**Three-station pneumatic take-out hand**

**Who needs it**
- A small integrator that fits about ten injection-moulding cells a year. A robot carries the hand into the open mould, where it takes two freed mouldings and their sprue.

**What it must do**
- Advance 50 mm at each station, alone or together, at 300 mm/s. The sprue is dropped apart from the mouldings.
- Grip or release within 0.1 s.
- Hold 0.35 kg per moulding and 0.1 kg of sprue through a 3 g stop, without marking the mouldings.
- Report both ends of each advance, and held or empty.
- Keep hold in an emergency stop with the air still on.

**Given by the mould**
- The mouldings are gripped 251 mm apart, one above the other. The sprue is gripped 135.5 mm below the upper one and about 56 mm nearer the hand.
- Gripped width: upper 15 to 20 mm; lower 37 to 42 mm, centred 11 mm to one side.
- Sprue 4 to 8 mm in diameter, lying along the advance.

**Given by the robot**
- Wrist face ISO 9409-1-40-4-M6, its axis 30° from vertical when the hand hangs plumb.
- Work within 30° of plumb. The wrist allows 9.8 N m.
- Air at 0.5 MPa in 4 mm tubes from valves on the arm; 24 V through a 12-pin M12 plug.

**Limits**
- Mass 3.5 kg, empty.
- 410 mm along the advance with the stations in any position, 160 mm across, and 480 mm below the wrist face's centre.

**Environment and duty**
- Moulding shop at 10 to 40 °C, mouldings up to 70 °C.
- Half a million cycles a year. Wearing parts are changed on site with hand tools.

**Cost**
- A mid-priced tool: cost matters, but a dropped moulding in the mould costs more.

## Design

## Loads at the pads and the wrist

A 0.35 kg moulding in a 3 g stop pulls with 3 × 9.81 × 0.35 = 10.3 N. The sprue pulls with 2.9 N. Friction must hold both, since the jaws close sideways and the weight hangs down.

The wrist limits the whole hand. I estimate 3.93 kg loaded, centred 91 mm ahead of the flange and 236 mm below it. Plumb, that is 38.6 N × 0.091 m = 3.5 N m. Tilted 30°, the arm grows to 0.197 m and the moment to 7.6 N m, against 9.8. Mass is therefore pocketed out where it carries nothing.

## Fitting the strokes into 410 mm

Each station needs a cylinder, guides and a gripper, and must move alone so that the sprue can be dropped separately.

| Choice | Taken | Alternative | Why it loses |
|---|---|---|---|
| Cylinder position | 27 mm above the guide rods | In line with the gripper | The cylinder must end behind the drawn-back front plate, at least 48 mm further back. Overall length becomes at least 365 + 48 = 413 mm |
| Cylinder direction | Rod to the rear, driving a rear plate | Rod forward | Held by its nose in the same bulkhead, the body would stand 124 mm behind the hand's centreline all the time; here it is 75 mm with the slide forward |
| Spine | Two side plates with cross-pieces | Closed tube | Three stations, each about 85 mm high with its throttles, would need some 255 of its 380 mm cut open to go in |
| Grippers | Made | Bought parallel grippers | Not clearly worse: see the check |

With the cylinder above, the gripper slides back beneath it. The outer gripper's top is 14 mm above its axis and the cylinder's caps begin at 17 mm, which leaves 3 mm.

## A spine open at front and rear

Two 3 mm plates stand 86 mm apart, 52 mm deep and 380 mm long. A top plate, a bottom plate and three bulkheads join them. Tenons 6.97 mm wide on the top plate and bulkheads sit in 7 mm mortises, so the station heights come from milled slots and not from screw clearance. The wrist adapter carries the 30° face, pilot and dowel.

## Slides that keep side load off the cylinder

The 16 mm bore cylinder gives 0.5 × π/4 × (16² − 6²) = 86 N forward and 100 N back. Moving 0.9 kg takes about 20 N: 8 N to reach 300 mm/s in 5 mm, 4 N of gravity at 30°, and bush friction.

The offset has a price: 100 N × 27 mm = 2.7 N m on the guides if a slide jams. Two 6 mm hardened rods, 66 mm apart, take it. Each runs in two dry bushes with 50.4 mm between centres. The cylinder's rod ends in a stud that floats 0.75 mm each way in a cup, so sideways misalignment hardly loads the rod seal.

The rods set the stiffness. A moulding hangs 231 mm ahead of the front bushes and sags them about 0.6 mm. With 5 mm rods that would be (6/5)⁴ = 2.1 times as much.

An adjustable urethane-tipped bolt ends the forward stroke. The cylinder's own end stops the return.

## From piston to pad

A piston pulls a spool, which rocks two L-shaped levers. Their outer ends push the jaws along a T-slot. The arms are 6.5 and 7.5 mm, so 4.33 mm of piston gives 5 mm of jaw.

- Outer grippers, 20 mm bore: 143 N / 2 × 6.5/7.5 × 0.85 = 52 N per jaw, rounded down. I estimate that T-slot friction leaves 32 N at the pad. Two rubber faces at 0.6 friction hold 2 × 0.6 × 32 = 38 N, 3.7 times the load.
- Middle gripper, 16 mm bore: 31 N per jaw, again rounded down, and about 19 N at the fingertip. At 0.2 friction that holds 7.6 N against 2.9.

Both sizes share levers, stems and pins. Each elbow has a fixed 0.5 mm orifice to slow the jaws.

## Fingers shaped by the mouldings

The upper pads open to 23 mm and shut to 13. Below, a 22 mm spacer under the far finger makes that 45 and 35 mm, centred 11 mm off the axis. Each outer gripper has one T-shaped and one slotted finger, and the lower pair is turned over. The pads are aluminium faced with 1 mm of nitrile rubber, with the screw heads sunk 1.1 mm below the face. The sprue fingers open to 9 mm and shut to 1.

## Materials and processes at ten hands a year

No made piece is needed more than 100 times a year, counting every hand's own spare slides and grippers, so nothing pays for a mould or die.

| Pieces | Material | Process and what it asks |
|---|---|---|
| Side plates | Aluminium 6061-T6 | Laser cut; mortises milled, holes countersunk and tapped |
| Top and bottom plates, bulkheads, adapter | Aluminium 6061-T6 | Milled; rounded pocket corners |
| Rear and front plates | Aluminium 6061-T6 | Milled; rod seats reamed 6.02 mm |
| Guide tubes, joint cups, glands | Aluminium 6061-T6 | Turned |
| Joint studs | Aluminium 7075-T6 | Turned |
| Guide rods | Hardened shaft steel | Sawn from ground bar, ends tapped |
| Gripper bodies, pistons | Aluminium 6061-T6 | Milled; turned |
| Stems | 42CrMo4 | Turned, nickel plated; R1.5 spool roots |
| Levers, jaws, guide heads | Stainless 420 | Milled, hardened, ground |
| Fingers, blocks, spacer | Aluminium 6061-T6 | Milled |
| Pads and facings | Aluminium 6061-T6; NBR | Laser cut, bonded |

Bought: cylinders, bushes, throttles, elbows, non-return valves (still to be listed), switches, magnets, O-rings, stop bolts, terminals and fasteners.

## Twelve tubes and nine switches

The valves stay on the arm. Beside them, each gripper's closing tube is to pass through a pilot-operated non-return valve, which air in the opening tube unlocks, with a hand vent on the gripper's side. These three valves aren't in the model yet and must be added before release; they are to come with the hand and add nothing to its mass. Twelve 4 mm tubes are clamped near the top of the far plate, and most run on down it. Each gripper has a free loop for its 50 mm travel. Nine two-wire switches lead to two terminal blocks on the near plate, then through one cable to the M12 plug.

## Assembly and service

1. Build each gripper: piston set, levers and pins, then the guide head, which also holds the bore's plug in.
2. Build each station on its bulkhead: tubes, bushes, cylinder, rods, rear plate, gripper.
3. Set the top assembly, bottom plate and stations against the far plate, close with the near plate, then lay tubes and wires.
4. Bolt to the wrist from behind with the top slide drawn back. Notches in the top plate pass the driver to the front screws.

Once fitted, the non-return valves can keep the jaws pressed shut with the air off, so each gripper must then be vented by hand first. The slides' closed-centre valves shut air in too, so each is worked both ways by its hand override, with hands clear of the slide, before a tube is pulled. Pads come off with M3 screws. A station comes out once its tubes and leads, and all those tied to the near plate, are freed, and the near plate and the station's screws in the far plate are off.

## Check against the brief

| Target | Verdict |
|---|---|
| Ten a year | Met: no dedicated tooling |
| 50 mm advance, each alone | Met: 50 mm, the cylinder's full stroke, so the stop bolt must be set right at its end |
| 300 mm/s | To be tested; set at the throttles |
| Grip within 0.1 s | To be tested with the non-return valve in place; estimate 0.085 s without it |
| Hold at 3 g | To be tested, as friction is assumed: 38 N against 10.3, and 7.6 against 2.9 |
| No marks | To be tested; only rubber touches the mouldings |
| Reports | Slide ends met: a reed switch at each, six in all; held or empty to be tested, with the switch set on a sample part |
| Hold in an emergency stop | To be tested; needs valves that keep their state |
| Grip positions and widths | Met: 251 and 135.5 mm, the sprue 56.5 mm nearer the hand, the lower grip 11 mm to one side; 13–23, 35–45 and 1–9 mm |
| Wrist face and 30° | Met: four M6 screws on a 40 mm circle, 24.97 mm pilot, 6 mm dowel, face tilted 30° |
| Wrist moment | To be tested by weighing: 7.6 of 9.8 N m on the estimated mass |
| Air and plug | Met: 4 mm tubes, 12-pin M12 |
| 3.5 kg | To be weighed: listed at 2.8 kg, but I estimate 3.1 with tubes and wires |
| 410 × 160 × 480 mm | Met: 365, about 137 with the cable, 433 |
| 10 to 40 °C, 70 °C mouldings | To be tested |
| Half a million cycles a year | To be tested: bushes, T-slots, seals |
| On-site service | Missed for the guide bushes, which need a press; met for pads. The gripper seals lie behind pressed pins. Ready-built spare slides and grippers, one of each size, are to come with every hand and be swapped whole with spanners, hex keys and a screwdriver; they add to the price, and the buyer has still to say whether such a swap will do |
| Mid-priced | Not costed: made and bought parts, spares included, must be priced before release |

Weak spots:
- Carried level, the loaded hand reaches 9.1 to 9.8 N m, so the robot must not carry it so.
- The grippers have no spring, so if the air supply failed, a hot moulding could be thrown. The planned non-return valves on the arm are therefore to shut the closing air in, and until they are fitted the hazard remains; how long the air holds, and what they add to the 0.085 s, has to be tested before release. If a tube bursts or comes off between them and a gripper, the grip is still lost. That is unsolved: either the valves move onto the grippers, or the buyer, not yet asked, must confirm that guards would catch a thrown moulding.
- A plain elbow fitted in place of an orifice elbow would let the jaws slam.
- Ground, hardened gripper parts are the dearest work here. At fifty grippers a year, spares included, bought units may well be cheaper.

design.py (build123d, millimetres) builds the pieces and their assembly, and ends with product, the parts list, where each made piece names the folder of its shop programs. Its other words: bodies: what moves as one, the first standing still; joins: how the copies of a body hold; joints: a tree, each at 0 in the pose drawn; stops: copies that meet at the end of a range; loops: pins that close a linkage; order: each copy with the way it comes from, and how far; show: about six seconds of the product at work; stands: false if it is held, hung or bolted down; mounted: what a wall, door or bench holds; part_of: the larger machine; yearly: how many are made in a year; spec: the ratings, loads, sizes and flows of such a product; drives: what moves each axis; tools: tool points with their payload; harnesses: wires and cables with their ends, holds and runs, cut to length; tolerances: datums, sizes and fits that matter, by piece. Part 1 of 2:

FILE: design.py
import math
from types import SimpleNamespace

from build123d import *


# Threads and fits
PITCH = {2: 0.4, 2.5: 0.45, 3: 0.5, 4: 0.7, 5: 0.8, 6: 1, 16: 1.5}
TAP_DRILL = {2: 1.6, 2.5: 2.05, 3: 2.5, 4: 3.3, 5: 4.2, 6: 5}
CLEAR = {2: 2.4, 2.5: 2.9, 3: 3.4, 4: 4.5, 5: 5.5, 6: 6.6}
CAP_HEAD = {2: (3.8, 1.5), 2.5: (4.5, 2), 3: (5.5, 2.5), 4: (7, 3), 5: (8.5, 4), 6: (10, 5)}  # ISO 4762: head, key
SINK_HEAD, SINK_D = 6.72, 6.9  # ISO 10642 M3: head, countersink
RUN_OUT = 2.5  # pitches of drilled hole under a blind thread
POINT = 140  # angle of the drills' points
LEAD_IN = 0.3
TIGHT, EASY = -0.02, 0.02  # reamed holes that hold a dowel, or slip over it
PLAY = 0.06
RAMP_L, RAMP_ANGLE = 1.5, 20  # lead-in for an O-ring: its mouth is wider than the fitted ring
RAMP_SLOPE = math.tan(math.radians(RAMP_ANGLE))

# Spine
SPINE_L, SPINE_W, SPINE_GAP, SIDE_T = 380, 52, 86, 3
STATION_Z = (292, 188, 41)
END_SCREW_X = (-20, 0, 20)
TOP_T, BOTTOM_T, BOTTOM_SCREW_Z, BOTTOM_HOLE = 12, 8, 4.5, 30
TOP_POCKET = SimpleNamespace(w=42, l=8, y=27, depth=9, r=3.5)
DRIVER_WAY, DRIVER_WAY_X = 14, -11  # notches that pass the front wrist screws and a 1/4 inch bit socket
BOTTOM_POCKET = SimpleNamespace(w=44, l=66, depth=5.5, r=6)
WINDOW_D, WINDOW_X, WINDOW_Z = 15, 2, (41, 89, 141, 188, 292, 333)
TOP_TAP, BOTTOM_TAP = 9.5, 6
MORTISE_W, MORTISE, TENON_PLAY, SHOULDER_GAP = 7, 1, 0.03, 0.1  # tenons on top plate and bulkheads bottom in the side plates
OVER_SHOULDERS, OVER_TENONS = SPINE_GAP - 2 * SHOULDER_GAP, SPINE_GAP + 2 * MORTISE

# Wrist adapter; its face is ISO 9409-1-40-4-M6
WRIST_TILT, WRIST_X, WRIST_H = 30, 2, 53
ADAPTER_W, ADAPTER_D, FLANGE_T, FLANGE_BACK, WEB_T, WALL_T, POCKET_R = 50, 54, 10, 24, 14, 8, 3.2
WRIST_PCD, PILOT_D, PILOT_H, WRIST_PIN, WRIST_PIN_DEPTH = 40, 24.97, 3, 6, 10
ADAPTER_M6, ADAPTER_M4 = ((-16, 0), (16, 0)), ((21, -12), (21, 12))
ADAPTER_PINS, ADAPTER_PIN, ADAPTER_PIN_DEPTH = ((-6, 0), (6, 0)), 4, 7
ADAPTER_TAP = {6: 15, 4: 9}

# Slides
STROKE = 50
CYL_UP, ROD_Y, ROD_D = 27, 33, 6
BULKHEAD_X, BULKHEAD_T, BULKHEAD_H, BULKHEAD_SCREW_Z = -14, 8, 48, 19
BULKHEAD_WEB, BULKHEAD_POST, BULKHEAD_NECK, BULKHEAD_R, BULKHEAD_EYE_D, BULKHEAD_EYE_X = 20, 11, 22, 5.5, 12, 16
TUBE_D, TUBE_FREE_D, TUBE_PRESS, TUBE_L, COLLAR_D, COLLAR_L = 12, 11.9, 0.04, 61, 15, 10  # press seat and collar
BUSH_D, BUSH_L = 8, 10
REAR_X, FRONT_X, PLATE_T, PLATE_W = -72, 106, 8, 80
REAR_OUTLINE = ((35, -7), (PLATE_W / 2, 0), (PLATE_W / 2, 23), (12, 43))
REAR_POCKET = SimpleNamespace(outline=((22, -3.5), (36.5, 12), (36.5, 21), (11, 39.5)), depth=5, r=5.5)
ROD_SEAT_D, ROD_SEAT, ROD_REAMED, ROD_NOSE = ROD_D + EASY, 6, 5.5, 0.7  # the seat's wall carries the rod's bending moment
ROD_TAP, ROD_RELIEF_D, ROD_RELIEF = 11, 3.2, 4  # the relief gives the screw length to stretch
ROD_L = FRONT_X - REAR_X - PLATE_T + 2 * ROD_SEAT
CUP_D, CUP_L = 32, 13
CUP_ROOM_D, CUP_ROOM, CUP_HOLE, CUP_PCD, CUP_TAP = 17, 4, 12.5, 24, 9
STUD_HEAD_D, STUD_FLOAT, STUD_D, STUD_L, STUD_AF, STUD_FLAT, STUD_TAP = 15, 0.1, 11, 29, 10, 6, 11
STOP_L, STOP_HEAD, STOP_TIP = 50, 5, 4

# Air cylinder, 16 mm bore, with its throttles and switches
CYL_BORE, BARREL_D, CAP_D, CAP_AF, CYL_L, ROD_CAP_L, HEAD_CAP_L = 16, 17.3, 20, 18, 110, 14, 13
NOSE_D, NOSE_L, NOSE_HOLE, SPIGOT_L, PISTON_ROD_D, ROD_OUT, ROD_THREAD = 16, 16, 16.1, 8, 6, 38, 16  # ISO 6432: nose M16 x 1.5, rod M6
NOSE_NUT = (22, 6)  # across flats, height
CYL_PORTS = (ROD_CAP_L / 2, CYL_L - HEAD_CAP_L / 2)
CYL_PISTON_L = 16  # the magnet lies at its middle
MAGNET_Z = [ROD_CAP_L + SPIGOT_L + CYL_PISTON_L / 2 + run for run in (0, STROKE)]  # slide back, slide forward
THROTTLE_AXIS, THROTTLE_REACH, THROTTLE_D, FITTING_THREAD = 10, 20, 9.4, 3.5
THROTTLE_AIM = (65, 180)
GASKET_D, GASKET_FREE, GASKET_T = 7, 0.6, 0.5
BAND_W, SWITCH_L, SWITCH_W, SWITCH_H, SWITCH_R, SWITCH_LUG = 7, 26, 8, 8, 14.5, 6
REED_AT = 9  # from the band to the reed's sensing point, under the lamp
BAND_Z = [z + REED_AT for z in MAGNET_Z]
SWITCH_TILT = ((-65, 40), (-65, 40), (55, -55))

# Grippers: two bores that share stem, levers and pins
GRIP_X = FRONT_X + PLATE_T
LARGE = SimpleNamespace(name="Large", length=53, width=42, height=28, guide_t=10, guide_w=50, plate_h=20, ports=((6, 9.5), (-6, 25.5)), jaw_h=10, finger=(0, 8), jaw_l=28.5,
                        bore=20, mouth=22.5, magnet=18, travel=5, hub=11, floor=8, mount=14, guide_screw=(16, 10.5), guide_pin=(7, 11.5), foot=(-7.5, 11.5), flange=15, jaw_screws=(16.5, 24.5))
SMALL = SimpleNamespace(name="Small", length=44, width=34, height=25, guide_t=9, guide_w=40, plate_h=16, ports=((6, 8.5), (-6, 22.5)), jaw_h=8, finger=(-2, 3), jaw_l=24.5,
                        bore=16, mouth=18.5, magnet=14, travel=4, hub=5, floor=7, mount=11.5, guide_screw=(14.2, 9), guide_pin=(6.5, 10), foot=(-8.5, 7), flange=12.5, jaw_screws=(14, 21))
GRIPPERS = (LARGE, SMALL, LARGE)
LEVER_IN, LEVER_OUT, LEVER_T, LEVER_ARM, LEVER_END, LEVER_HUB, LEVER_R = 6.5, 7.5, 7, 2.2, 4, 6, 1.1
PIVOT_D, PIVOT_L, PIVOT_Y, PIVOT_BACK, JAW_OPEN = 3, 24, 10.5, 3.5, 13
LEVER_OPEN = math.degrees(math.asin((JAW_OPEN - PIVOT_Y) / LEVER_OUT))
LEVER_SLOT, LEVER_SLOT_DEPTH = 7.2, 9.5
SIDE_HOLE = SimpleNamespace(d=4, x=15.5, z=31)  # spare fixing holes in the large body, set clear of the port
SEAT_DEPTH, MOUTH_DEPTH, PORT_RELIEF = 18, 11, 2  # the piston's O-ring passes the port in a ramped relief
GLAND_FLOAT, GLAND_SEAL_Z, GLAND_FLANGE, SKIRT_D, SKIRT_BORE, SKIRT_SLOT = 0.1, 2.5, 1.3, 16, 12, (7.4, 9)
PLUG_L = SEAT_DEPTH - MOUTH_DEPTH + GLAND_FLOAT
STEM_D, SPOOL_D, SPOOL_NECK, SPOOL_CHEEK, STEM_THREAD, STEM_RELIEF, STEM_RELIEF_D = 6, 11, 3.6, 1.5, 7, 1.5, 3
STEM_RAMP, SPOOL_AF, TAIL_AF, TAIL_FLAT = 1, 10, 8, 3  # a socket on the spool and a spanner on the piston's tail tighten the stem
SPOOL_R = 1.5  # at the roots of the spool's cheeks, which the levers bend at each stroke
SPOOL_Z = SEAT_DEPTH - PIVOT_BACK + LEVER_IN * math.sin(math.radians(LEVER_OPEN))
PISTON_L, PISTON_HUB_D, PISTON_PLAY, PISTON_TAP, MAGNET_L = 7, 9.95, 0.1, 8.5, 3
CORD, CORD_GROOVE, CORD_DEPTH, STEM_CORD, STEM_GROOVE, STEM_GROOVE_D = 2, 2.65, 1.6, 1.5, 2, 8.4
PORT_TAP, ORIFICE, SWITCH_TAP = 5, 1.5, 4  # M5 air ports
MOUNT_TAP, MOUNT_SKEW, MOUNT_PIN, MOUNT_PIN_X, MOUNT_PIN_DEPTH = 9, 4, 3, 5, 4
GUIDE_FLOOR, FLANGE_H, FLANGE_ROOM, GUIDE_WINDOW, GUIDE_HOLE, GUIDE_SINK = 2.5, 3, 0.25, (32, 8), 12, (5, 2.6)
GUIDE_TAP, GUIDE_PIN, GUIDE_PIN_DEPTH = 6.5, 2.5, 3
JAW_PROUD, JAW_SLOT_DEPTH, JAW_ROOT_R = 2, 5.5, 0.5
SENSOR_GROOVE, SENSOR, SENSOR_Z = (4.1, 2), (17, 4, 3.5), 6.5  # the switch lies behind the magnet: in both sizes it sees 4 mT shut and about 1 mT open
SENSOR_LUG, SENSOR_SET = (-4, 4), 2  # the slotted lug sets the switching point so far each way
ELBOW_AXIS, ELBOW_REACH, ELBOW_W = 6.5, 11, 7
CHOKE_D, CHOKE_L = 0.5, 1  # the fixed orifice in each elbow's stud sets the jaws' speed
ELBOW_AIM = ((-15, -38), (-25, -55), (20, 50))

# Fingers
BLOCK_Z, BLOCK_L, BLOCK_H, BLOCK_T, BLOCK_SLOT = 12, 17, 30, 8, 2
FINGER_Z, FINGER_L, FINGER_T, FINGER_H, HEAD_L, HEAD_H, FINGER_R = 16.5, 54, 6, 31, 11, 62, 3.2
FINGER_SCREW, NOTCH_L, NOTCH_R = (6, 10.5), 13.5, 1.6
EYE_X, EYE_D = 28, 14
SLOT_X, SLOT_Y, HEEL_X = 17.5, (-18.5, -4), 16
PAD_T, FACING_T, FACING_HOLE = 2.5, 1, 7  # nitrile rubber bonded to a backing, with the screw heads under its face
PADS = {"Long": (-HEAD_H / 2, HEAD_H / 2, (-22, 0, 22)), "Medium": (SLOT_Y[1], HEAD_H / 2, (5.5, 24.5)), "Short": (-HEAD_H / 2, SLOT_Y[0], (-24.5,))}
SPACER_T, SPACER_L, SPACER_SLOT = 22, 12, (11, 7)
SPRUE_Z, SPRUE_W, SPRUE_SLOT = 10.5, 14, 1.5
SPRUE_GAP = 9  # between the open fingers; they shut to 1, and their notches take sprues of 3 to 9
SPRUE_FACE = SPRUE_GAP / 2 - JAW_OPEN - SMALL.finger[1]
SPRUE_OUTLINE = ((-SPRUE_SLOT, 6), (-SPRUE_SLOT, -9), (SPRUE_FACE, -9), (SPRUE_FACE, -37), (-2, -37), (6, -11), (6, 6))
SPRUE_NOTCH = SimpleNamespace(y=-31.5, r=3.5, depth=0.6)

# Terminals, tie mounts and clips
TERMINAL_X, TERMINAL_Z, POLES, POLE_PITCH = -3, (240, 129), 8, 5
TERMINAL_W, TERMINAL_L, TERMINAL_H, TERMINAL_EAR, TERMINAL_EAR_T, ENTRY_H = 29, 45, 19, 28, 3, 11
SLEEVE_D, SLEEVE_OUT, ENTRY_DEPTH = 3.6, 9, 5
MOUNT_X, MOUNT_W, MOUNT_H, ADAPTER_MOUNT_Z = -15.5, 19, 4.5, 390
WAIST_X, LOOP_MOUNTS = 19, ((18, 236), (18, 116))
SADDLE = SimpleNamespace(l=15, w=11, h=7, floor=2, recess=8)
TRUNK_MOUNT = (-15, 359)
TRUNK_CLIP = SimpleNamespace(d=16, w=12, t=0.8, gap=0.2, liner=1.5, bend=1.5, hole=5.3, reach=14.5, end=20.5, run=7, arc=294, wide=14.4)
CLIP_BAND, CLIP_W = 1.4, 10
PLUG_D, PLUG_LENGTH, PLUG_X, PLUG_Z, PLUG_CLIP_X = 15, 45, -4, 296, -20  # M12 plug to IEC 61076-2-101
CLIP_REACH = 15.5

UP = (Align.CENTER, Align.CENTER, Align.MIN)
DOWN = (Align.CENTER, Align.CENTER, Align.MAX)
CUT = Mode.SUBTRACT
SIDES = (-1, 1)
SIDE_Y = SPINE_GAP / 2 + SIDE_T


def facing(point, way):
    """A place on a face whose z points out of the metal."""
    return Plane(origin=point, z_dir=way).location


def lead_in(d):
    Cone(d / 2, d / 2 + LEAD_IN, LEAD_IN, align=DOWN, mode=CUT)


def through(d, depth):
    Cylinder(d / 2, depth, align=DOWN, mode=CUT)


def drilled(d, depth):
    through(d, depth)
    with Locations((0, 0, -depth)):
        Cone(0, d / 2, d / 2 / math.tan(math.radians(POINT / 2)), align=DOWN, mode=CUT)


def tapped(m, depth):
    drilled(TAP_DRILL[m], depth + RUN_OUT * PITCH[m])
    through(m, depth)


def dowel_hole(d, depth):
    drilled(round(d, 1) - 0.1, depth + 0.7)
    through(d, depth)
    lead_in(d)


def countersunk(depth):
    through(CLEAR[3], depth)
    Cone(CLEAR[3] / 2, SINK_D / 2, (SINK_D - CLEAR[3]) / 2, align=DOWN, mode=CUT)


def box_between(x, y, z, mode=Mode.ADD):
    with Locations((sum(x) / 2, sum(y) / 2, sum(z) / 2)):
        Box(abs(x[1] - x[0]), abs(y[1] - y[0]), abs(z[1] - z[0]), mode=mode)


def disc(d, z0, z1, mode=Mode.ADD):
    with Locations((0, 0, z0)):
        Cylinder(d / 2, z1 - z0, align=UP, mode=mode)


def ring_groove(root, middle, width):
    disc(2 * root, middle - width / 2, middle + width / 2, CUT)
    disc(root, middle - width / 2, middle + width / 2)


def both(size):
    return -size / 2, size / 2


def corners(x, y):
    return [(a * x, b * y) for a, b in ((-1, -1), (1, -1), (1, 1), (-1, 1))]


def mirrored(half):
    return [*half, *[(-x, y) for x, y in half[::-1]]]


def ends(part):
    rims = part.edges().filter_by(GeomType.CIRCLE).group_by(Axis.Z)
    return rims[0] + rims[-1]


# ---------------------------------------------------------------- spine
TOP_SCREWS = [(x, SPINE_L - TOP_T / 2) for x in END_SCREW_X]
BOTTOM_SCREWS = [(x, BOTTOM_SCREW_Z) for x in END_SCREW_X]
BULKHEAD_SCREWS = [(BULKHEAD_X + BULKHEAD_T / 2, z + s * BULKHEAD_SCREW_Z) for z in STATION_Z for s in SIDES]
TERMINAL_SCREWS = [(TERMINAL_X, z + s * TERMINAL_EAR) for z in TERMINAL_Z for s in SIDES]
CLIP_SCREWS = [(PLUG_CLIP_X, PLUG_Z - CLIP_REACH)]
TRUNK_SCREW = (TRUNK_MOUNT[0], TRUNK_MOUNT[1] - TRUNK_CLIP.reach)
TOP_SPAN, BULKHEAD_SPAN = END_SCREW_X[-1] - END_SCREW_X[0], 2 * BULKHEAD_SCREW_Z
WRIST = Pos(WRIST_X, 0, WRIST_H) * Rot(0, WRIST_TILT, 0)
WRIST_BOLTS = corners(*2 * [WRIST_PCD / 2 * math.cos(math.radians(45))])


def mortises():
    with BuildSketch() as slots:
        with Locations(TOP_SCREWS[1]):
            SlotCenterToCenter(TOP_SPAN, MORTISE_W)
        with Locations(*[(BULKHEAD_X + BULKHEAD_T / 2, z) for z in STATION_Z]):
            SlotCenterToCenter(BULKHEAD_SPAN, MORTISE_W, rotation=90)
    return slots.sketch


def tenons(middle, span):
    """One on each side of the middle plane, round the screws."""
    for s in SIDES:
        with BuildSketch(middle.offset(s * OVER_SHOULDERS / 2), mode=Mode.PRIVATE) as tenon:
            SlotCenterToCenter(span, MORTISE_W - TENON_PLAY)
        extrude(tenon.sketch, amount=s * (MORTISE + SHOULDER_GAP))


def side_plate(outer, threads, anchors, m):
    """outer: the side of the plate, along z, that faces away from the spine; anchors: where the hose clamps are bolted on, with screws of size m."""
    inner = Plane.XY.offset(SIDE_T * (outer < 0)) * mortises()
    with BuildPart() as plate:
        with BuildSketch():
            Rectangle(SPINE_W, SPINE_L, align=(Align.CENTER, Align.MIN))
            with Locations(*[(WINDOW_X, z) for z in WINDOW_Z]):
                Circle(WINDOW_D / 2, mode=CUT)
            with Locations(*TOP_SCREWS, *BULKHEAD_SCREWS):
                Circle(CLEAR[4] / 2, mode=CUT)
            with Locations(*anchors):
                Circle(CLEAR[m] / 2, mode=CUT)
            with Locations(*threads):
                Circle(3 / 2, mode=CUT)
        extrude(amount=SIDE_T)
        extrude(inner, amount=outer * MORTISE, mode=CUT)
        with Locations(*[facing((x, y, SIDE_T * (outer > 0)), (0, 0, outer)) for x, y in BOTTOM_SCREWS]):
            countersunk(SIDE_T)
    return plate.part


def make_near_plate():
    return side_plate(1, TERMINAL_SCREWS, LOOP_MOUNTS, 4)


def make_far_plate():
    return side_plate(-1, CLIP_SCREWS, [TRUNK_SCREW], 5)


def top_outline(width):
    with BuildSketch() as outline:
        Rectangle(SPINE_W, width)
        with Locations(*[(DRIVER_WAY_X - SPINE_W / 2, y) for x, y in WRIST_BOLTS if x > 0]):
            SlotCenterToCenter(SPINE_W, DRIVER_WAY, mode=CUT)
    return outline.sketch


def make_top_plate():
    outline = top_outline(OVER_SHOULDERS)
    with BuildPart() as plate:
        extrude(outline, amount=TOP_T)
        tenons(Plane.XZ.shift_origin((0, 0, TOP_T / 2)), TOP_SPAN)
        with BuildSketch():
            with Locations(*[(0, s * TOP_POCKET.y) for s in SIDES]):
                RectangleRounded(TOP_POCKET.w, TOP_POCKET.l, TOP_POCKET.r)
        extrude(amount=TOP_POCKET.depth, mode=CUT)
        for places, m in ((ADAPTER_M6, 6), (ADAPTER_M4, 4)):
            with Locations(*[(x, y, TOP_T) for x, y in places]):
                through(CLEAR[m], TOP_T)
        with Locations(*[(x, y, TOP_T) for x, y in ADAPTER_PINS]):
            through(ADAPTER_PIN + EASY, TOP_T)
            lead_in(ADAPTER_PIN + EASY)
        with Locations(*[facing((x, s * OVER_TENONS / 2, TOP_T / 2), (0, s, 0)) for x in END_SCREW_X for s in SIDES]):
            tapped(4, TOP_TAP)
    return plate.part


def make_bottom_plate():
    with BuildPart() as plate:
        Box(SPINE_W, SPINE_GAP, BOTTOM_T, align=UP)
        with BuildSketch(Plane.XY.offset(BOTTOM_T)):
            RectangleRounded(BOTTOM_POCKET.w, BOTTOM_POCKET.l, BOTTOM_POCKET.r)
        extrude(amount=-BOTTOM_POCKET.depth, mode=CUT)
        disc(BOTTOM_HOLE, 0, BOTTOM_T, CUT)
        with Locations(*[facing((x, s * SPINE_GAP / 2, z), (0, s, 0)) for x, z in BOTTOM_SCREWS for s in SIDES]):
            tapped(3, BOTTOM_TAP)
    return plate.part


def under_flange(x, depth):
    """The point at x that lies so deep under the wrist face."""
    tilt = math.radians(WRIST_TILT)
    return x, WRIST_H - (x - WRIST_X) * math.tan(tilt) - depth / math.cos(tilt)


def adapter_pocket():
    wall, beyond = ADAPTER_W / 2 - WALL_T, -ADAPTER_W / 2 - WALL_T
    with BuildSketch() as pocket:
        Polygon((beyond, -POCKET_R - 1), (wall, -POCKET_R - 1), under_flange(wall, FLANGE_T), under_flange(beyond, FLANGE_T), align=None)
        fillet(pocket.vertices().group_by(Axis.X)[-1].sort_by(Axis.Y)[-1], POCKET_R)
    return pocket.sketch


def adapter_outline():
    half, peak = ADAPTER_W / 2, (WRIST * Pos(-FLANGE_BACK, 0, 0)).position
    heel = peak.Z - (peak.X + half) / math.tan(math.radians(WRIST_TILT))
    return [(-half, 0), (half, 0), under_flange(half, 0), (peak.X, peak.Z), (-half, heel)]


def make_wrist_adapter():
    pocket = adapter_pocket()
    with BuildPart() as adapter:
        with BuildSketch(Plane.XZ):
            Polygon(*adapter_outline(), align=None)
        extrude(amount=ADAPTER_D / 2, both=True)
        for s in SIDES:
            extrude(Plane.XZ.offset(s * WEB_T / 2) * pocket, amount=s * ADAPTER_D, mode=CUT)
        with Locations(WRIST):
            disc(PILOT_D, 0, PILOT_H - LEAD_IN)
            with Locations((0, 0, PILOT_H)):
                Cone(PILOT_D / 2, PILOT_D / 2 - LEAD_IN, LEAD_IN, align=DOWN)
            with Locations(*WRIST_BOLTS):
                through(CLEAR[6], FLANGE_T + 1)
            with Locations((WRIST_PCD / 2, 0)):
                dowel_hole(WRIST_PIN + TIGHT, WRIST_PIN_DEPTH)
        for places, m in ((ADAPTER_M6, 6), (ADAPTER_M4, 4)):
            with Locations(*[facing((x, y, 0), (0, 0, -1)) for x, y in places]):
                tapped(m, ADAPTER_TAP[m])
        with Locations(*[facing((x, y, 0), (0, 0, -1)) for x, y in ADAPTER_PINS]):
            dowel_hole(ADAPTER_PIN + TIGHT, ADAPTER_PIN_DEPTH)
    return adapter.part


# ---------------------------------------------------------------- slides
ROD_PLACES = [(s * ROD_Y, 0) for s in SIDES]
CUP_SCREWS = [(CUP_PCD / 2 * math.sin(math.radians(a)), -CUP_PCD / 2 * math.cos(math.radians(a))) for a in (0, 120, 240)]


def bulkhead_outline(width):
    post = BULKHEAD_POST + (width - SPINE_GAP) / 2
    with BuildSketch() as outline:
        Rectangle(width, BULKHEAD_WEB)
        with Locations(*[(s * (width - post) / 2, 0) for s in SIDES]):
            Rectangle(post, BULKHEAD_H)
        Rectangle(BULKHEAD_NECK, CYL_UP, align=(Align.CENTER, Align.MIN))
        with Locations((0, CYL_UP)):
            Circle(BULKHEAD_NECK / 2)
        fillet([v for v in outline.vertices() if abs(abs(v.Y) - BULKHEAD_WEB / 2) < 0.01 and abs(v.X) < SPINE_GAP / 2 - 1], BULKHEAD_R)
    return outline.sketch


def make_bulkhead():
    outline = bulkhead_outline(OVER_SHOULDERS)
    with BuildPart() as bulkhead:
        extrude(outline, amount=BULKHEAD_T)
        tenons(Plane.YZ.shift_origin((0, 0, BULKHEAD_T / 2)), BULKHEAD_SPAN)
        for places, d in ((ROD_PLACES, TUBE_D), ([(0, CYL_UP)], NOSE_HOLE)):
            with Locations(*[(x, y, BULKHEAD_T) for x, y in places]):
                through(d, BULKHEAD_T)
                lead_in(d)
        with Locations(*[(s * BULKHEAD_EYE_X, 0, BULKHEAD_T) for s in SIDES]):
            through(BULKHEAD_EYE_D, BULKHEAD_T)  # saves weight
        disc(5, 0, BULKHEAD_T, CUT)  # M5 for the stop bolt
        with Locations(*[facing((x, y, BULKHEAD_T / 2), (x, 0, 0)) for x, y in corners(OVER_TENONS / 2, BULKHEAD_SCREW_Z)]):
            through(4, BULKHEAD_POST + MORTISE)
    return bulkhead.part


def make_guide_tube():
    with BuildPart() as tube:
        disc(COLLAR_D, 0, COLLAR_L)
        disc(TUBE_D + TUBE_PRESS, -BULKHEAD_T, 0)
        disc(TUBE_FREE_D, COLLAR_L - TUBE_L, -BULKHEAD_T)
        disc(BUSH_D, COLLAR_L - TUBE_L, COLLAR_L, CUT)
        chamfer(ends(tube), LEAD_IN)
    return tube.part


def make_guide_rod():
    with BuildPart() as rod:
        with BuildSketch(Plane.XZ):
            Polygon((0, 0), (ROD_D / 2 - LEAD_IN, 0), (ROD_D / 2, ROD_NOSE), (ROD_D / 2, ROD_L - ROD_NOSE), (ROD_D / 2 - LEAD_IN, ROD_L), (0, ROD_L), align=None)
        revolve(axis=Axis.Z)
        with Locations((0, 0, ROD_L), facing((0, 0, 0), (0, 0, -1))):
            tapped(3, ROD_TAP)
            drilled(ROD_RELIEF_D, ROD_RELIEF)
    return rod.part


def rod_seats(z, way):
    with Locations(*[facing((x, y, z), (0, 0, way)) for x, y in ROD_PLACES]):
        through(CLEAR[3], PLATE_T)
        through(ROD_D - 0.1, ROD_SEAT)
        through(ROD_SEAT_D, ROD_REAMED)
        lead_in(ROD_SEAT_D)


def make_rear_plate():
    with BuildPart() as plate:
        with BuildSketch():
            Polygon(*mirrored(REAR_OUTLINE), align=None)
            with Locations(*[(x, CYL_UP + y) for x, y in CUP_SCREWS]):
                Circle(CLEAR[3] / 2, mode=CUT)
        extrude(amount=PLATE_T)
        with BuildSketch() as pocket:
            Polygon(*mirrored(REAR_POCKET.outline), align=None)
            fillet(pocket.vertices(), REAR_POCKET.r)
        extrude(amount=REAR_POCKET.depth, mode=CUT)
        rod_seats(PLATE_T, 1)
    return plate.part


def mount_screws(g):
    return [(s * g.mount, s * MOUNT_SKEW) for s in SIDES]


def front_plate(g):
    with BuildPart() as plate:
        Box(PLATE_W, g.plate_h, PLATE_T, align=UP)
        rod_seats(0, -1)
        with Locations(*[(x, y, PLATE_T) for x, y in mount_screws(g)]):
            through(CLEAR[4], PLATE_T)
        with Locations(*[(s * MOUNT_PIN_X, 0, PLATE_T) for s in SIDES]):
            through(MOUNT_PIN + TIGHT, PLATE_T)
            lead_in(MOUNT_PIN + TIGHT)
    return plate.part


def make_large_front_plate():
    return front_plate(LARGE)


def make_small_front_plate():
    return front_plate(SMALL)


def make_joint_cup():
    with BuildPart() as cup:
        disc(CUP_D, 0, CUP_L)
        disc(CUP_HOLE, 0, CUP_L, CUT)
        disc(CUP_ROOM_D, 0, CUP_ROOM, CUT)
        chamfer(ends(cup), LEAD_IN)
        with Locations(*[facing((x, y, 0), (0, 0, -1)) for x, y in CUP_SCREWS]):
            tapped(3, CUP_TAP)
    return cup.part


def make_joint_stud():
    with BuildPart() as stud:
        disc(STUD_HEAD_D, 0, CUP_ROOM - STUD_FLOAT)
        disc(STUD_D, 0, STUD_L)
        chamfer(ends(stud), LEAD_IN)
        for s in SIDES:
            box_between((s * STUD_AF / 2, s * STUD_D), both(STUD_D), (STUD_L - STUD_FLAT, STUD_L), CUT)
        with Locations((0, 0, STUD_L)):
            tapped(PISTON_ROD_D, STUD_TAP)
    return stud.part


# ---------------------------------------------------------------- grippers
def piston_stroke(g):
    return g.travel * LEVER_IN / LEVER_OUT


def piston_length(g):
    return round(g.length - SEAT_DEPTH - g.floor - piston_stroke(g), 2)


def guide_pins(g):
    return [(s * g.guide_pin[0], s * g.guide_pin[1]) for s in SIDES]


def orifice_depth(g):
    return g.width / 2 - g.bore / 4


def bore_profile(g):
    """Radius and height, from the mouth to the floor: the ramp for both O-rings, then the relief at the front port."""
    r, wide, step = g.bore / 2, g.bore / 2 + RAMP_L * RAMP_SLOPE, g.length - MOUTH_DEPTH
    low, high = (g.ports[1][1] + z for z in both(PORT_RELIEF))
    return [(g.mouth / 2 + LEAD_IN, g.length), (g.mouth / 2, g.length - LEAD_IN), (g.mouth / 2, step), (wide, step), (r, step - RAMP_L),
            (r, high + RAMP_L), (wide, high), (wide, low), (r, low - RAMP_L), (r, g.floor)]


def side_holes(g):
    return [(s * SIDE_HOLE.x, g.height / 2, SIDE_HOLE.z) for s in SIDES]


def gripper_body(g):
    with BuildPart() as body:
        Box(g.width, g.height, g.length, align=UP)
        with BuildSketch(Plane.XZ):
            Polygon((0, g.floor), *bore_profile(g)[::-1], (0, g.length), align=None)
        revolve(axis=Axis.Z, mode=CUT)
        if g is LARGE:
            with Locations(*[facing(place, (0, 1, 0)) for place in side_holes(g)]):
                through(SIDE_HOLE.d, g.height)
        box_between(both(g.width), both(LEVER_SLOT), (g.length - LEVER_SLOT_DEPTH, g.length), CUT)
        box_between((-g.width / 2, SENSOR_GROOVE[1] - g.width / 2), both(SENSOR_GROOVE[0]), (0, g.length), CUT)
        with Locations(*[facing((s * PIVOT_Y, g.height / 2, g.length - PIVOT_BACK), (0, 1, 0)) for s in SIDES]):
            through(PIVOT_D + TIGHT, g.height)
            lead_in(PIVOT_D + TIGHT)
        with Locations(*[facing((-g.width / 2, y, z), (-1, 0, 0)) for y, z in g.ports]):
            tapped(5, PORT_TAP)
            drilled(ORIFICE, orifice_depth(g))
        with Locations(facing((SENSOR_GROOVE[1] - g.width / 2, 0, SENSOR_Z), (-1, 0, 0))):
            tapped(2, SWITCH_TAP)
        with Locations(*[(x, y, g.length) for x, y in corners(*g.guide_screw)]):
            tapped(2.5, GUIDE_TAP)
        with Locations(*[(x, y, g.length) for x, y in guide_pins(g)]):
            dowel_hole(GUIDE_PIN + TIGHT, GUIDE_PIN_DEPTH + 0.5)
        with Locations(*[facing((x, y, 0), (0, 0, -1)) for x, y in mount_screws(g)]):
            tapped(4, MOUNT_TAP)
        with Locations(*[facing((s * MOUNT_PIN_X, 0, 0), (0, 0, -1)) for s in SIDES]):
            dowel_hole(MOUNT_PIN + EASY, MOUNT_PIN_DEPTH)
    return body.part


def make_large_body():
    return gripper_body(LARGE)


def make_small_body():
    return gripper_body(SMALL)


def piston(g):
    """The hub stops on the gland with the jaws open, the tail on the bore's floor with them shut."""
    with BuildPart() as part:
        disc(g.bore - PISTON_PLAY, -g.hub - PISTON_L, -g.hub)
        chamfer(ends(part), LEAD_IN)
        ring_groove(g.bore - 2 * CORD_DEPTH, -g.hub - PISTON_L / 2, CORD_GROOVE)
        disc(PISTON_HUB_D, -piston_length(g), 0)
        chamfer(ends(part), LEAD_IN)
        for s in SIDES:
            box_between((s * TAIL_AF / 2, s * PISTON_HUB_D), both(PISTON_HUB_D), (-piston_length(g), TAIL_FLAT - piston_length(g)), CUT)
        tapped(4, PISTON_TAP)
    return part.part


def make_large_piston():
    return piston(LARGE)


def make_small_piston():
    return piston(SMALL)


def bore_plug(g):
    """It seals in the piston's bore. Its skirt bears on the guide head, which holds it in against the air, and is slotted for the levers."""
    with BuildPart() as plug:
        disc(g.bore - PLAY, 0, PLUG_L)
        ring_groove(g.bore - 2 * CORD_DEPTH, GLAND_SEAL_Z, CORD_GROOVE)
        disc(g.mouth - 2 * GLAND_FLOAT, PLUG_L, PLUG_L + GLAND_FLANGE)
        disc(SKIRT_D, PLUG_L, SEAT_DEPTH)
        disc(STEM_D, 0, PLUG_L, CUT)
        disc(SKIRT_BORE, PLUG_L, SEAT_DEPTH, CUT)
        chamfer(ends(plug), LEAD_IN)
        with Locations((0, 0, PLUG_L)):
            lead_in(STEM_D)
        disc(STEM_GROOVE_D, (PLUG_L - STEM_GROOVE) / 2, (PLUG_L + STEM_GROOVE) / 2, CUT)
        box_between(both(g.mouth), both(SKIRT_SLOT[0]), (SEAT_DEPTH - SKIRT_SLOT[1], SEAT_DEPTH), CUT)
    return plug.part


def make_large_gland():
    return bore_plug(LARGE)


def make_small_gland():
    return bore_plug(SMALL)


def make_stem():
    gap, land = (LEVER_END + PLAY) / 2, (STEM_D - PLAY) / 2
    with BuildPart() as stem:
        disc(4, -STEM_THREAD, -STEM_RELIEF)
        disc(STEM_RELIEF_D, -STEM_RELIEF, 0)
        Cone(land - STEM_RAMP * RAMP_SLOPE, land, STEM_RAMP, align=UP)
        disc(2 * land, STEM_RAMP, SPOOL_Z - gap)
        disc(SPOOL_D, SPOOL_Z - gap - SPOOL_CHEEK, SPOOL_Z - gap)
        disc(SPOOL_NECK, SPOOL_Z - gap, SPOOL_Z + gap)
        disc(SPOOL_D, SPOOL_Z + gap, SPOOL_Z + gap + SPOOL_CHEEK)
        fillet(stem.edges().filter_by(GeomType.CIRCLE).filter_by(lambda edge: math.isclose(edge.radius, SPOOL_NECK / 2)), SPOOL_R)
        chamfer(ends(stem), LEAD_IN)
        with BuildSketch(Plane.XY.offset(SPOOL_Z)):
            Circle(SPOOL_D)
            RegularPolygon(SPOOL_AF / 2, 6, major_radius=False, mode=CUT)
        extrude(amount=gap + SPOOL_CHEEK, mode=CUT)
    return stem.part


def make_lever():
    with BuildPart() as lever:
        with BuildSketch() as outline:
            Circle(LEVER_HUB / 2)
            Rectangle(LEVER_OUT, LEVER_ARM, align=(Align.MIN, Align.CENTER))
            Rectangle(LEVER_ARM, LEVER_IN, align=(Align.CENTER, Align.MAX))
            with Locations((LEVER_OUT, 0), (0, -LEVER_IN)):
                Circle(LEVER_END / 2)
            fillet([v for v in outline.vertices() if abs(min(abs(v.X), abs(v.Y)) - LEVER_ARM / 2) < 0.01], LEVER_R)
            Circle((PIVOT_D + PLAY / 2) / 2, mode=CUT)
        extrude(amount=LEVER_T / 2, both=True)
    return lever.part


def guide_head(g):
    with BuildPart() as guide:
        Box(g.guide_w, g.height, g.guide_t, align=UP)
        box_between(both(g.guide_w), both(g.jaw_h + PLAY), (GUIDE_FLOOR, g.guide_t), CUT)
        box_between(both(g.guide_w), both(g.flange + 2 * FLANGE_ROOM), (GUIDE_FLOOR, GUIDE_FLOOR + FLANGE_H + PLAY), CUT)
        chamfer([guide.edges().sort_by_distance((0, y, GUIDE_FLOOR + FLANGE_H + PLAY))[0] for y in both(g.jaw_h + PLAY)], JAW_ROOT_R)
        with BuildSketch():
            RectangleRounded(*GUIDE_WINDOW, NOTCH_R)
            Circle(GUIDE_HOLE / 2)
        extrude(amount=GUIDE_FLOOR, mode=CUT)
        with Locations(*[(x, y, g.guide_t) for x, y in corners(*g.guide_screw)]):
            through(CLEAR[2.5], g.guide_t)
            through(*GUIDE_SINK)
        with Locations(*[facing((x, y, 0), (0, 0, -1)) for x, y in guide_pins(g)]):
            dowel_hole(GUIDE_PIN + EASY, GUIDE_PIN_DEPTH)
    return guide.part


def make_large_guide_head():
    return guide_head(LARGE)


def make_small_guide_head():
    return guide_head(SMALL)


def jaw_shoulder(g):
    return g.guide_t - GUIDE_FLOOR + JAW_PROUD


def jaw(g):
    with BuildPart() as part:
        box_between(g.foot, both(g.flange), (0, FLANGE_H))
        box_between(g.foot, both(g.jaw_h), (0, jaw_shoulder(g)))
        fillet([part.edges().sort_by_distance((0, y, FLANGE_H))[0] for y in both(g.jaw_h)], JAW_ROOT_R)
        box_between(g.finger, both(g.jaw_h), (0, g.jaw_l))
        box_between(both(LEVER_END + PLAY), both(g.flange), (0, JAW_SLOT_DEPTH), CUT)
        roots = [(x, 0, jaw_shoulder(g)) for x in g.finger] + [(x, 0, JAW_SLOT_DEPTH) for x in both(LEVER_END + PLAY)]
        fillet([part.edges().sort_by_distance(root)[0] for root in roots], JAW_ROOT_R)
        with Locations(*[facing((g.finger[1], 0, z), (1, 0, 0)) for z in g.jaw_screws]):
            if g is LARGE:
                countersunk(g.finger[1] - g.finger[0])
            else:
                through(3, g.finger[1] - g.finger[0])
    return part.part


def make_large_jaw():
    return jaw(LARGE)


def make_small_jaw():
    return jaw(SMALL)


# ---------------------------------------------------------------- fingers
FINGER_SCREWS = [(FINGER_SCREW[0], s * FINGER_SCREW[1]) for s in SIDES]
BLOCK_SCREWS = [(z - FINGER_Z, 0) for z in LARGE.jaw_screws]
BLOCK_X = (BLOCK_Z - FINGER_Z, BLOCK_Z - FINGER_Z + BLOCK_L)
PAD_X = FINGER_L - HEAD_L / 2


def make_finger_block():
    with BuildPart() as block:
        box_between(BLOCK_X, both(BLOCK_H), (-BLOCK_T, 0))
        box_between(BLOCK_X, both(LARGE.jaw_h + PLAY), (-BLOCK_SLOT, 0), CUT)
        with Locations(*FINGER_SCREWS):
            through(4, BLOCK_T)
        with Locations(*BLOCK_SCREWS):
            through(3, BLOCK_T)
    return block.part


def make_finger_spacer():
    with BuildPart() as spacer:
        box_between((0, SPACER_L), both(BLOCK_H), (0, SPACER_T))
        box_between((0, SPACER_L), both(SPACER_SLOT[0]), (0, SPACER_SLOT[1]), CUT)
        with Locations(*[(x, y, SPACER_T) for x, y in FINGER_SCREWS]):
            through(CLEAR[4], SPACER_T)
    return spacer.part


def finger_fixings(pads):
    """The notch that keys a finger on its jaw, its screw holes, and the M3 threads for its pads."""
    RectangleRounded(2 * NOTCH_L, LARGE.jaw_h + 2 * PLAY, NOTCH_R, mode=CUT)
    with Locations(*FINGER_SCREWS):
        Circle(CLEAR[4] / 2, mode=CUT)
    with Locations(*[(PAD_X, y) for pad in pads for y in PADS[pad][2]]):
        Circle(3 / 2, mode=CUT)


def make_tee_finger():
    neck = FINGER_L - HEAD_L
    with BuildPart() as finger:
        with BuildSketch() as outline:
            Rectangle(neck, FINGER_H, align=(Align.MIN, Align.CENTER))
            with Locations((PAD_X, 0)):
                Rectangle(HEAD_L, HEAD_H)
            fillet([v for v in outline.vertices() if abs(v.X - neck) < 0.01 and abs(v.Y) < HEAD_H / 2 - 1], FINGER_R)
            with Locations((EYE_X, 0)):
                Circle(EYE_D / 2, mode=CUT)
            finger_fixings(["Long"])
        extrude(amount=FINGER_T)
    return finger.part


def make_slotted_finger():
    neck = FINGER_L - HEAD_L
    with BuildPart() as finger:
        with BuildSketch() as outline:
            Polygon((0, FINGER_H / 2), (0, -FINGER_H / 2), (HEEL_X, -HEAD_H / 2), (FINGER_L, -HEAD_H / 2), (FINGER_L, HEAD_H / 2), (neck, HEAD_H / 2), (neck, FINGER_H / 2), align=None)
            fillet(outline.vertices().sort_by_distance((neck, FINGER_H / 2))[0], FINGER_R)
            with Locations((SLOT_X, SLOT_Y[0])):
                RectangleRounded(FINGER_L, SLOT_Y[1] - SLOT_Y[0], FINGER_R, align=(Align.MIN, Align.MIN), mode=CUT)
            finger_fixings(["Medium", "Short"])
        extrude(amount=FINGER_T)
    return finger.part


def pad(size):
    low, high, screws = PADS[size]
    with BuildPart() as part:
        box_between(both(HEAD_L), (low, high), (0, PAD_T))
        with Locations(*[(0, y, PAD_T) for y in screws]):
            countersunk(PAD_T)
    return part.part


def make_long_pad():
    return pad("Long")


def make_medium_pad():
    return pad("Medium")


def make_short_pad():
    return pad("Short")


def pad_facing(size):
    low, high, screws = PADS[size]
    with BuildPart() as part:
        box_between(both(HEAD_L), (low, high), (0, FACING_T))
        with Locations(*[(0, y, FACING_T) for y in screws]):
            through(FACING_HOLE, FACING_T)
    return part.part


def make_long_facing():
    return pad_facing("Long")


def make_medium_facing():
    return pad_facing("Medium")


def make_short_facing():
    return pad_facing("Short")


def sprue_outline():
    with BuildSketch() as outline:
        Polygon(*SPRUE_OUTLINE, align=None)
        fillet(outline.vertices().sort_by_distance(SPRUE_OUTLINE[1])[0], SPRUE_NOTCH.r)
        with Locations((SPRUE_FACE + SPRUE_NOTCH.depth - SPRUE_NOTCH.r, SPRUE_NOTCH.y)):
            Circle(SPRUE_NOTCH.r, mode=CUT)
    return outline.sketch


def make_sprue_finger():
    outline, outer = sprue_outline(), SPRUE_OUTLINE[-1][0]
    with BuildPart() as finger:
        extrude(outline, amount=SPRUE_W / 2, both=True)
        box_between((-SPRUE_SLOT, 0), both(SMALL.jaw_h + PLAY), both(SPRUE_W), CUT)
        with Locations(*[facing((outer, 0, z - SPRUE_Z - SPRUE_W / 2), (1, 0, 0)) for z in SMALL.jaw_screws]):
            through(CLEAR[3], outer)
    return finger.part


# ---------------------------------------------------------------- bought parts
def hexagon(af, z0, z1, mode=Mode.ADD):
    with BuildSketch(Plane.XY.offset(z0), mode=Mode.PRIVATE) as flats:
        RegularPolygon(af / 2, 6, major_radius=False)
    extrude(flats.sketch, amount=z1 - z0, mode=mode)


def make_cap_screw(m, length):
    head, key = CAP_HEAD[m]
    with BuildPart() as screw:
        disc(head, 0, m)
        disc(m, -length, 0)
        chamfer(ends(screw), 0.1 * m)
        hexagon(key, 0.45 * m, m, CUT)
    return screw.part


def make_sunk_screw(length):
    with BuildPart() as screw:
        disc(3, -length, 0)
        chamfer(ends(screw)[0], 0.3)
        Cone(3 / 2, SINK_HEAD / 2, (SINK_HEAD - 3) / 2, align=DOWN)
        hexagon(2, -1.3, 0, CUT)
    return screw.part


def make_button_screw(length):
    """ISO 7380, M4."""
    with BuildPart() as screw:
        disc(4, -length, 0)
        chamfer(ends(screw)[0], 0.4)
        with BuildSketch(Plane.XZ):
            with BuildLine():
                Polyline((1.6, 2.2), (0, 2.2), (0, 0), (3.8, 0), (3.8, 0.35))
                ThreePointArc((3.8, 0.35), (2.85, 1.45), (1.6, 2.2))
            make_face()
        revolve(axis=Axis.Z)
        hexagon(2.5, 0.8, 2.2, CUT)
    return screw.part


def make_nut(m, af, height):
    with BuildPart() as nut:
        disc(af / math.cos(math.radians(30)), 0, height)
        chamfer(ends(nut), 0.075 * af)
        hexagon(af, 0, height, Mode.INTERSECT)
        disc(m, 0, height, CUT)
    return nut.part


def make_dowel(d, length):
    with BuildPart() as pin:
        disc(d, 0, length)
        chamfer(ends(pin), 0.1 * d)
    return pin.part


def make_o_ring(bore, cord):
    with BuildPart() as ring:
        Torus((bore + cord) / 2, cord / 2)
    return ring.part


def make_ring(outer, inner, length):
    with BuildPart() as ring:
        disc(outer, 0, length)
        disc(inner, 0, length, CUT)
        chamfer(ends(ring), 0.2)
    return ring.part


def cylinder_port(z):
    box_between(both(CAP_D), (CAP_AF / 2, CAP_D), (z - ROD_CAP_L / 2, z + ROD_CAP_L / 2), CUT)
    with Locations(facing((0, CAP_AF / 2, z), (0, 1, 0))):
        through(5, FITTING_THREAD + 0.6)
        through(2, CAP_AF / 2)


def make_rod_cap():
    with BuildPart() as cap:
        disc(CAP_D, 0, ROD_CAP_L)
        chamfer(ends(cap), 0.5)
        disc(NOSE_D, -NOSE_L, 0)
        disc(CYL_BORE, ROD_CAP_L, ROD_CAP_L + SPIGOT_L)
        disc(PISTON_ROD_D + 0.1, -NOSE_L, CYL_L, CUT)
        disc(PISTON_ROD_D + 2, CYL_PORTS[0] - 2, CYL_L, CUT)
        cylinder_port(CYL_PORTS[0])
    return cap.part


def make_head_cap():
    with BuildPart() as cap:
        disc(CAP_D, CYL_L - HEAD_CAP_L, CYL_L)
        chamfer(ends(cap), 0.5)
        disc(CYL_BORE, CYL_L - HEAD_CAP_L - SPIGOT_L, CYL_L - HEAD_CAP_L)
        disc(4, 0, CYL_PORTS[1] + 2, CUT)
        for s in SIDES:
            box_between((s * CAP_AF / 2, s * CAP_D), both(CAP_D), (CYL_L - HEAD_CAP_L, CYL_L), CUT)  # spanner flats
        cylinder_port(CYL_PORTS[1])
    return cap.part


def make_barrel():
    with BuildPart() as barrel:
        disc(BARREL_D, ROD_CAP_L, CYL_L - HEAD_CAP_L)
        disc(CYL_BORE, 0, CYL_L, CUT)
    return barrel.part


def make_piston_rod():
    low, high = (MAGNET_Z[1] + z for z in both(CYL_PISTON_L))
    with BuildPart() as rod:
        disc(CYL_BORE - 0.1, low, high)
        ring_groove(CYL_BORE - 1, MAGNET_Z[1], 4)
        disc(PISTON_ROD_D, -ROD_OUT, low)
        chamfer(ends(rod), 0.4)
    return rod.part


def banjo_passage(axis, floor=0):
    disc(2, floor - FITTING_THREAD, axis + 1, CUT)
    with Locations(facing((0, 0, axis), (1, 0, 0))):
        Cylinder(1, 10, mode=CUT)


def make_throttle_stud():
    with BuildPart() as stud:
        disc(5, -FITTING_THREAD, 16)
        hexagon(8, GASKET_T, 3)
        disc(7.5, 16, 18)
        hexagon(7, 18, 20.5)  # lock nut
        disc(3, 20.5, 22)
        disc(5, 22, 25.5)  # needle knob
        chamfer(ends(stud), 0.4)
        banjo_passage(THROTTLE_AXIS)
    return stud.part


def make_throttle_body():
    with BuildPart() as body:
        disc(THROTTLE_D + 0.4, 3, 16)
        chamfer(ends(body), 0.5)
        with Locations(facing((0, 0, THROTTLE_AXIS), (1, 0, 0))):
            disc(THROTTLE_D - 1, 0, THROTTLE_REACH - 3)
            disc(6, 0, THROTTLE_REACH)
            disc(THROTTLE_D - 1, THROTTLE_REACH - 1.5, THROTTLE_REACH)  # release collar
            disc(4.1, 7, THROTTLE_REACH, CUT)
            disc(2, 0, 7, CUT)
        disc(5, 0, 20, CUT)
    return body.part


def make_elbow_stud():
    top = ELBOW_AXIS + ELBOW_W / 2
    with BuildPart() as stud:
        disc(5, -FITTING_THREAD, top)
        chamfer(ends(stud)[0], 0.4)
        disc(ELBOW_W, GASKET_T, top - ELBOW_W)
        hexagon(ELBOW_W, top, top + 2.5)
        banjo_passage(ELBOW_AXIS, CHOKE_L)
        disc(CHOKE_D, -FITTING_THREAD, 0, CUT)
    return stud.part


def make_elbow_body():
    with BuildPart() as body:
        with Locations((0, 0, ELBOW_AXIS)):
            Box(ELBOW_W, ELBOW_W, ELBOW_W)
        chamfer(body.edges().filter_by(Axis.Z), 0.8)
        with Locations(facing((0, 0, ELBOW_AXIS), (1, 0, 0))):
            disc(4.5, 0, ELBOW_REACH)
            disc(6, 5, ELBOW_REACH)  # sleeve nut
            disc(4.1, 6, ELBOW_REACH, CUT)
            disc(2, 0, 6, CUT)
        disc(5, 0, 20, CUT)
    return body.part


def make_port_gasket():
    with BuildPart() as gasket:
        disc(GASKET_D, 0, GASKET_FREE)
        disc(5, 0, GASKET_FREE, CUT)
    return gasket.part


def make_switch_band():
    with BuildPart() as band:
        disc(BARREL_D + 0.8, 0, BAND_W)
        box_between(both(SWITCH_W), (0, SWITCH_R + SWITCH_H / 2), (0, BAND_W))
        disc(BARREL_D, 0, BAND_W, CUT)
        box_between(both(SWITCH_LUG), (SWITCH_R - SWITCH_H / 2, SWITCH_R + SWITCH_H / 2 - 1), (0, BAND_W), CUT)
        with Locations(facing((-SWITCH_W / 2, SWITCH_R, BAND_W / 2), (-1, 0, 0))):
            disc(3, -SWITCH_W, 0)  # clamping screw
            disc(5.5, 0, 2)
            box_between(both(3), both(0.8), (1, 2), CUT)
            box_between(both(0.8), both(3), (1, 2), CUT)
    return band.part


def make_reed_switch():
    with BuildPart() as switch:
        box_between(both(SWITCH_W), (SWITCH_R - SWITCH_H / 2, SWITCH_R + SWITCH_H / 2), (-SWITCH_L, 0))
        chamfer(switch.edges().filter_by(Axis.Z).group_by(Axis.Y)[-1], 1)
        box_between(both(SWITCH_LUG), (SWITCH_R - SWITCH_H / 2, SWITCH_R + SWITCH_H / 2 - 1), (0, BAND_W))
        with Locations(facing((SWITCH_LUG / 2, SWITCH_R, BAND_W / 2), (1, 0, 0))):
            through(3, SWITCH_LUG)
        with Locations(facing((0, SWITCH_R + SWITCH_H / 2, -REED_AT), (0, 1, 0))):
            disc(2.5, 0, 0.5)  # lamp
    return switch.part


def make_grip_switch():
    length, width, height = SENSOR
    with BuildPart() as switch:
        box_between((SENSOR_LUG[0], SENSOR_LUG[0] + length), both(width), (0, height))
        box_between(SENSOR_LUG, both(width), (2, height), CUT)
        with BuildSketch():
            SlotCenterToCenter(2 * SENSOR_SET, CLEAR[2])
        extrude(amount=height, mode=CUT)
    return switch.part


def make_stop_bolt():
    with BuildPart() as bolt:
        disc(5, -STOP_L, 0)
        chamfer(ends(bolt)[0], 0.5)
        hexagon(8, 0, STOP_HEAD)
    return bolt.part

def make_stop_tip():
    with BuildPart() as tip:
        disc(8, STOP_HEAD, STOP_HEAD + STOP_TIP)
        fillet(ends(tip)[-1], 1)
    return tip.part


def pole_z(pole):
    return ((POLES + 1) / 2 - pole) * POLE_PITCH


def make_terminal_block():
    rows = [pole_z(pole + 1) for pole in range(POLES)]
    with BuildPart() as block:
        Box(TERMINAL_W, TERMINAL_L, TERMINAL_H, align=UP)
        chamfer(block.edges().filter_by(Axis.Y).group_by(Axis.Z)[-1], 3)
        with BuildSketch():
            SlotCenterToCenter(2 * TERMINAL_EAR, 7, rotation=90)
            with Locations(*[(0, s * TERMINAL_EAR) for s in SIDES]):
                Circle(CLEAR[3] / 2, mode=CUT)
        extrude(amount=TERMINAL_EAR_T)
        with Locations(*[(s * 6, y, TERMINAL_H) for y in rows for s in SIDES]):
            Box(5, 3, 9, align=DOWN, mode=CUT)  # a screwdriver opens the spring here
        with Locations(*[(0, y, TERMINAL_H) for y in rows]):
            through(1.6, 3)  # test point
        with Locations(*[facing((s * TERMINAL_W / 2, y, ENTRY_H), (s, 0, 0)) for y in rows for s in SIDES]):
            through(SLEEVE_D, ENTRY_DEPTH)  # wire entry
    return block.part


def make_marker_ferrule():
    with BuildPart() as ferrule:
        disc(SLEEVE_D, -ENTRY_DEPTH, SLEEVE_OUT)
        disc(SLEEVE_D - 1, 0, SLEEVE_OUT, CUT)
    return ferrule.part


def make_tie_mount():
    with BuildPart() as mount:
        with BuildSketch():
            RectangleRounded(MOUNT_W, MOUNT_W, 1.5)
        extrude(amount=1.5)
        Box(8, 8, MOUNT_H, align=UP)
        box_between(both(8), both(4), (1.5, 3.3), CUT)
        box_between(both(4), both(8), (1.5, 3.3), CUT)
    return mount.part


def make_tie_saddle():
    with BuildPart() as saddle:
        with BuildSketch():
            RectangleRounded(SADDLE.l, SADDLE.w, 2)
        extrude(amount=SADDLE.h)
        disc(CLEAR[4], 0, SADDLE.floor, CUT)
        disc(SADDLE.recess, SADDLE.floor, SADDLE.h, CUT)
        box_between(both(5), both(SADDLE.w), (SADDLE.h - 3.3, SADDLE.h - 1.5), CUT)  # the tie passes here
    return saddle.part


def make_trunk_clip_band():
    c = TRUNK_CLIP
    r, bend = c.d / 2 + c.liner + c.t / 2, c.bend + c.t / 2
    centre, leg = r + c.t / 2, 1.5 * c.t + c.gap
    fall = math.degrees(math.asin((centre - leg - bend) / (r + bend)))
    heel = (r + bend) * math.cos(math.radians(fall))
    with BuildPart() as band:
        with BuildLine(Plane.XZ) as path:
            Line((c.end, c.t / 2), (0, c.t / 2))
            CenterArc((0, centre), r, -90, -270 - fall)
            CenterArc((heel, leg + bend), bend, 180 - fall, 90 + fall)
            Line((heel, leg), (c.end, leg))
        with BuildSketch(Plane(origin=(c.end, 0, c.t / 2), x_dir=(0, 1, 0), z_dir=(-1, 0, 0))):
            Rectangle(c.w, c.t)
        sweep(path=path.line)
        with Locations((c.reach, 0)):
            disc(c.hole, 0, leg + c.t, CUT)
        fillet(band.edges().filter_by(Axis.Z).group_by(Axis.X)[-1], 0.4 * c.w)
    return band.part


def make_trunk_clip_liner():
    c = TRUNK_CLIP
    with BuildPart() as liner:
        with BuildSketch(Plane.YZ) as channel:  # it grips the band's edges
            with Locations((0, c.liner / 2)):
                Rectangle(c.wide, 2 * c.t + c.liner)
            with Locations((0, c.t / 2)):
                Rectangle(c.w + 0.1, c.t + 0.1, mode=CUT)
            with Locations((0, -0.5)):
                Rectangle(c.w - 4, 1.2, mode=CUT)
        extrude(amount=c.run)
        revolve(channel.sketch, axis=Axis((0, 0, c.d / 2 + c.liner + c.t), (0, 1, 0)), revolution_arc=c.arc)
        split(bisect_by=Plane.XY)
    return liner.part


def make_p_clip(d):
    r = d / 2 + CLIP_BAND
    with BuildPart() as clip:
        with BuildSketch(Plane.XZ):
            with Locations((0, r)):
                Circle(r)
            Rectangle(CLIP_REACH + CLIP_W / 2, 2 * CLIP_BAND, align=(Align.MIN, Align.MIN))
            with Locations((0, r)):
                Circle(d / 2, mode=CUT)
        extrude(amount=CLIP_W / 2, both=True)
        with Locations((CLIP_REACH, 0, 2 * CLIP_BAND)):
            through(CLEAR[3], 2 * CLIP_BAND)
    return clip.part


def make_signal_plug():
    with BuildPart() as plug:
        disc(10, 0, 8)
        disc(PLUG_D, 8, 27)
        disc(PLUG_D - 2, 27, 28)
        disc(PLUG_D, 28, 36)
        disc(12, 36, PLUG_LENGTH)
        chamfer(ends(plug), 0.5)
        disc(8.3, 37, PLUG_LENGTH, CUT)
        box_between((3, 5), both(1.4), (37, PLUG_LENGTH - 1))  # key
    return plug.part


# ---------------------------------------------------------------- places
STATIONS = range(3)
OUTER = (0, 2)
CYL_X = BULKHEAD_X + BULKHEAD_T
CUP_X = REAR_X + PLATE_T
SUNK = (SINK_D - SINK_HEAD) / 2
ADAPTER = Pos(0, 0, SPINE_L)
OVER = Rot(0, 180, 0)


def across(k, x, y=0, z=0):
    """A place in station k with its z along the slide and its y upward."""
    return Pos(x, y, STATION_Z[k] + z) * Plane.YZ.location


def on_side(s, x, z, out=0):
    """A place on the outer face of the near (-1) or far (1) plate."""
    return Plane(origin=(x, s * (SIDE_Y + out), z), x_dir=(1, 0, 0), z_dir=(0, s, 0)).location


def cylinder_at(k):
    return across(k, CYL_X, 0, CYL_UP)


def throttle_at(k, port):
    return Pos(CYL_X + CYL_PORTS[port], 0, STATION_Z[k] + CYL_UP + CAP_AF / 2) * Rot(0, 0, THROTTLE_AIM[port])


def band_at(k, end):
    return cylinder_at(k) * Pos(0, 0, BAND_Z[end]) * Rot(0, 0, SWITCH_TILT[k][end])


def in_gripper(k, z):
    """On the gripper's axis, z from the gland's inner face."""
    return across(k, GRIP_X + GRIPPERS[k].length - SEAT_DEPTH + z)


def pivot_at(k, s):
    return Pos(GRIP_X + GRIPPERS[k].length - PIVOT_BACK, s * PIVOT_Y, STATION_Z[k])


def lever_at(k, s):
    return pivot_at(k, s) * Rot(90 - 90 * s, 0, 0) * Rot(0, 0, LEVER_OPEN)


def jaw_x(k):
    return GRIP_X + GRIPPERS[k].length + GUIDE_FLOOR + PLAY / 2


def jaw_at(k, s):
    return across(k, jaw_x(k), s * JAW_OPEN) * Rot(0, 0, 90 - 90 * s)


def block_at(k, s):
    return Plane(origin=(jaw_x(k) + FINGER_Z, s * (JAW_OPEN + BLOCK_SLOT), STATION_Z[k]), x_dir=(1, 0, 0), z_dir=(0, s, 0)).location


def finger_at(k, s):
    return block_at(k, s) * Pos(0, 0, SPACER_T if (k, s) == SPACED else 0)


def pad_at(k, s):
    return finger_at(k, s) * Pos(PAD_X, 0, 0) * OVER


def sprue_finger_at(s):
    return Plane(origin=(jaw_x(1) + SPRUE_Z + SPRUE_W / 2, s * (JAW_OPEN + SMALL.finger[1]), STATION_Z[1]), x_dir=(0, s, 0), z_dir=(s, 0, 0)).location


def on_gripper_side(k, z, up, depth=0):
    return Pos(GRIP_X + z, depth - GRIPPERS[k].width / 2, STATION_Z[k] + up) * Plane.XZ.location


def elbow_at(k, port):
    up, z = GRIPPERS[k].ports[port]
    return on_gripper_side(k, z, up) * Rot(0, 0, ELBOW_AIM[k][port])
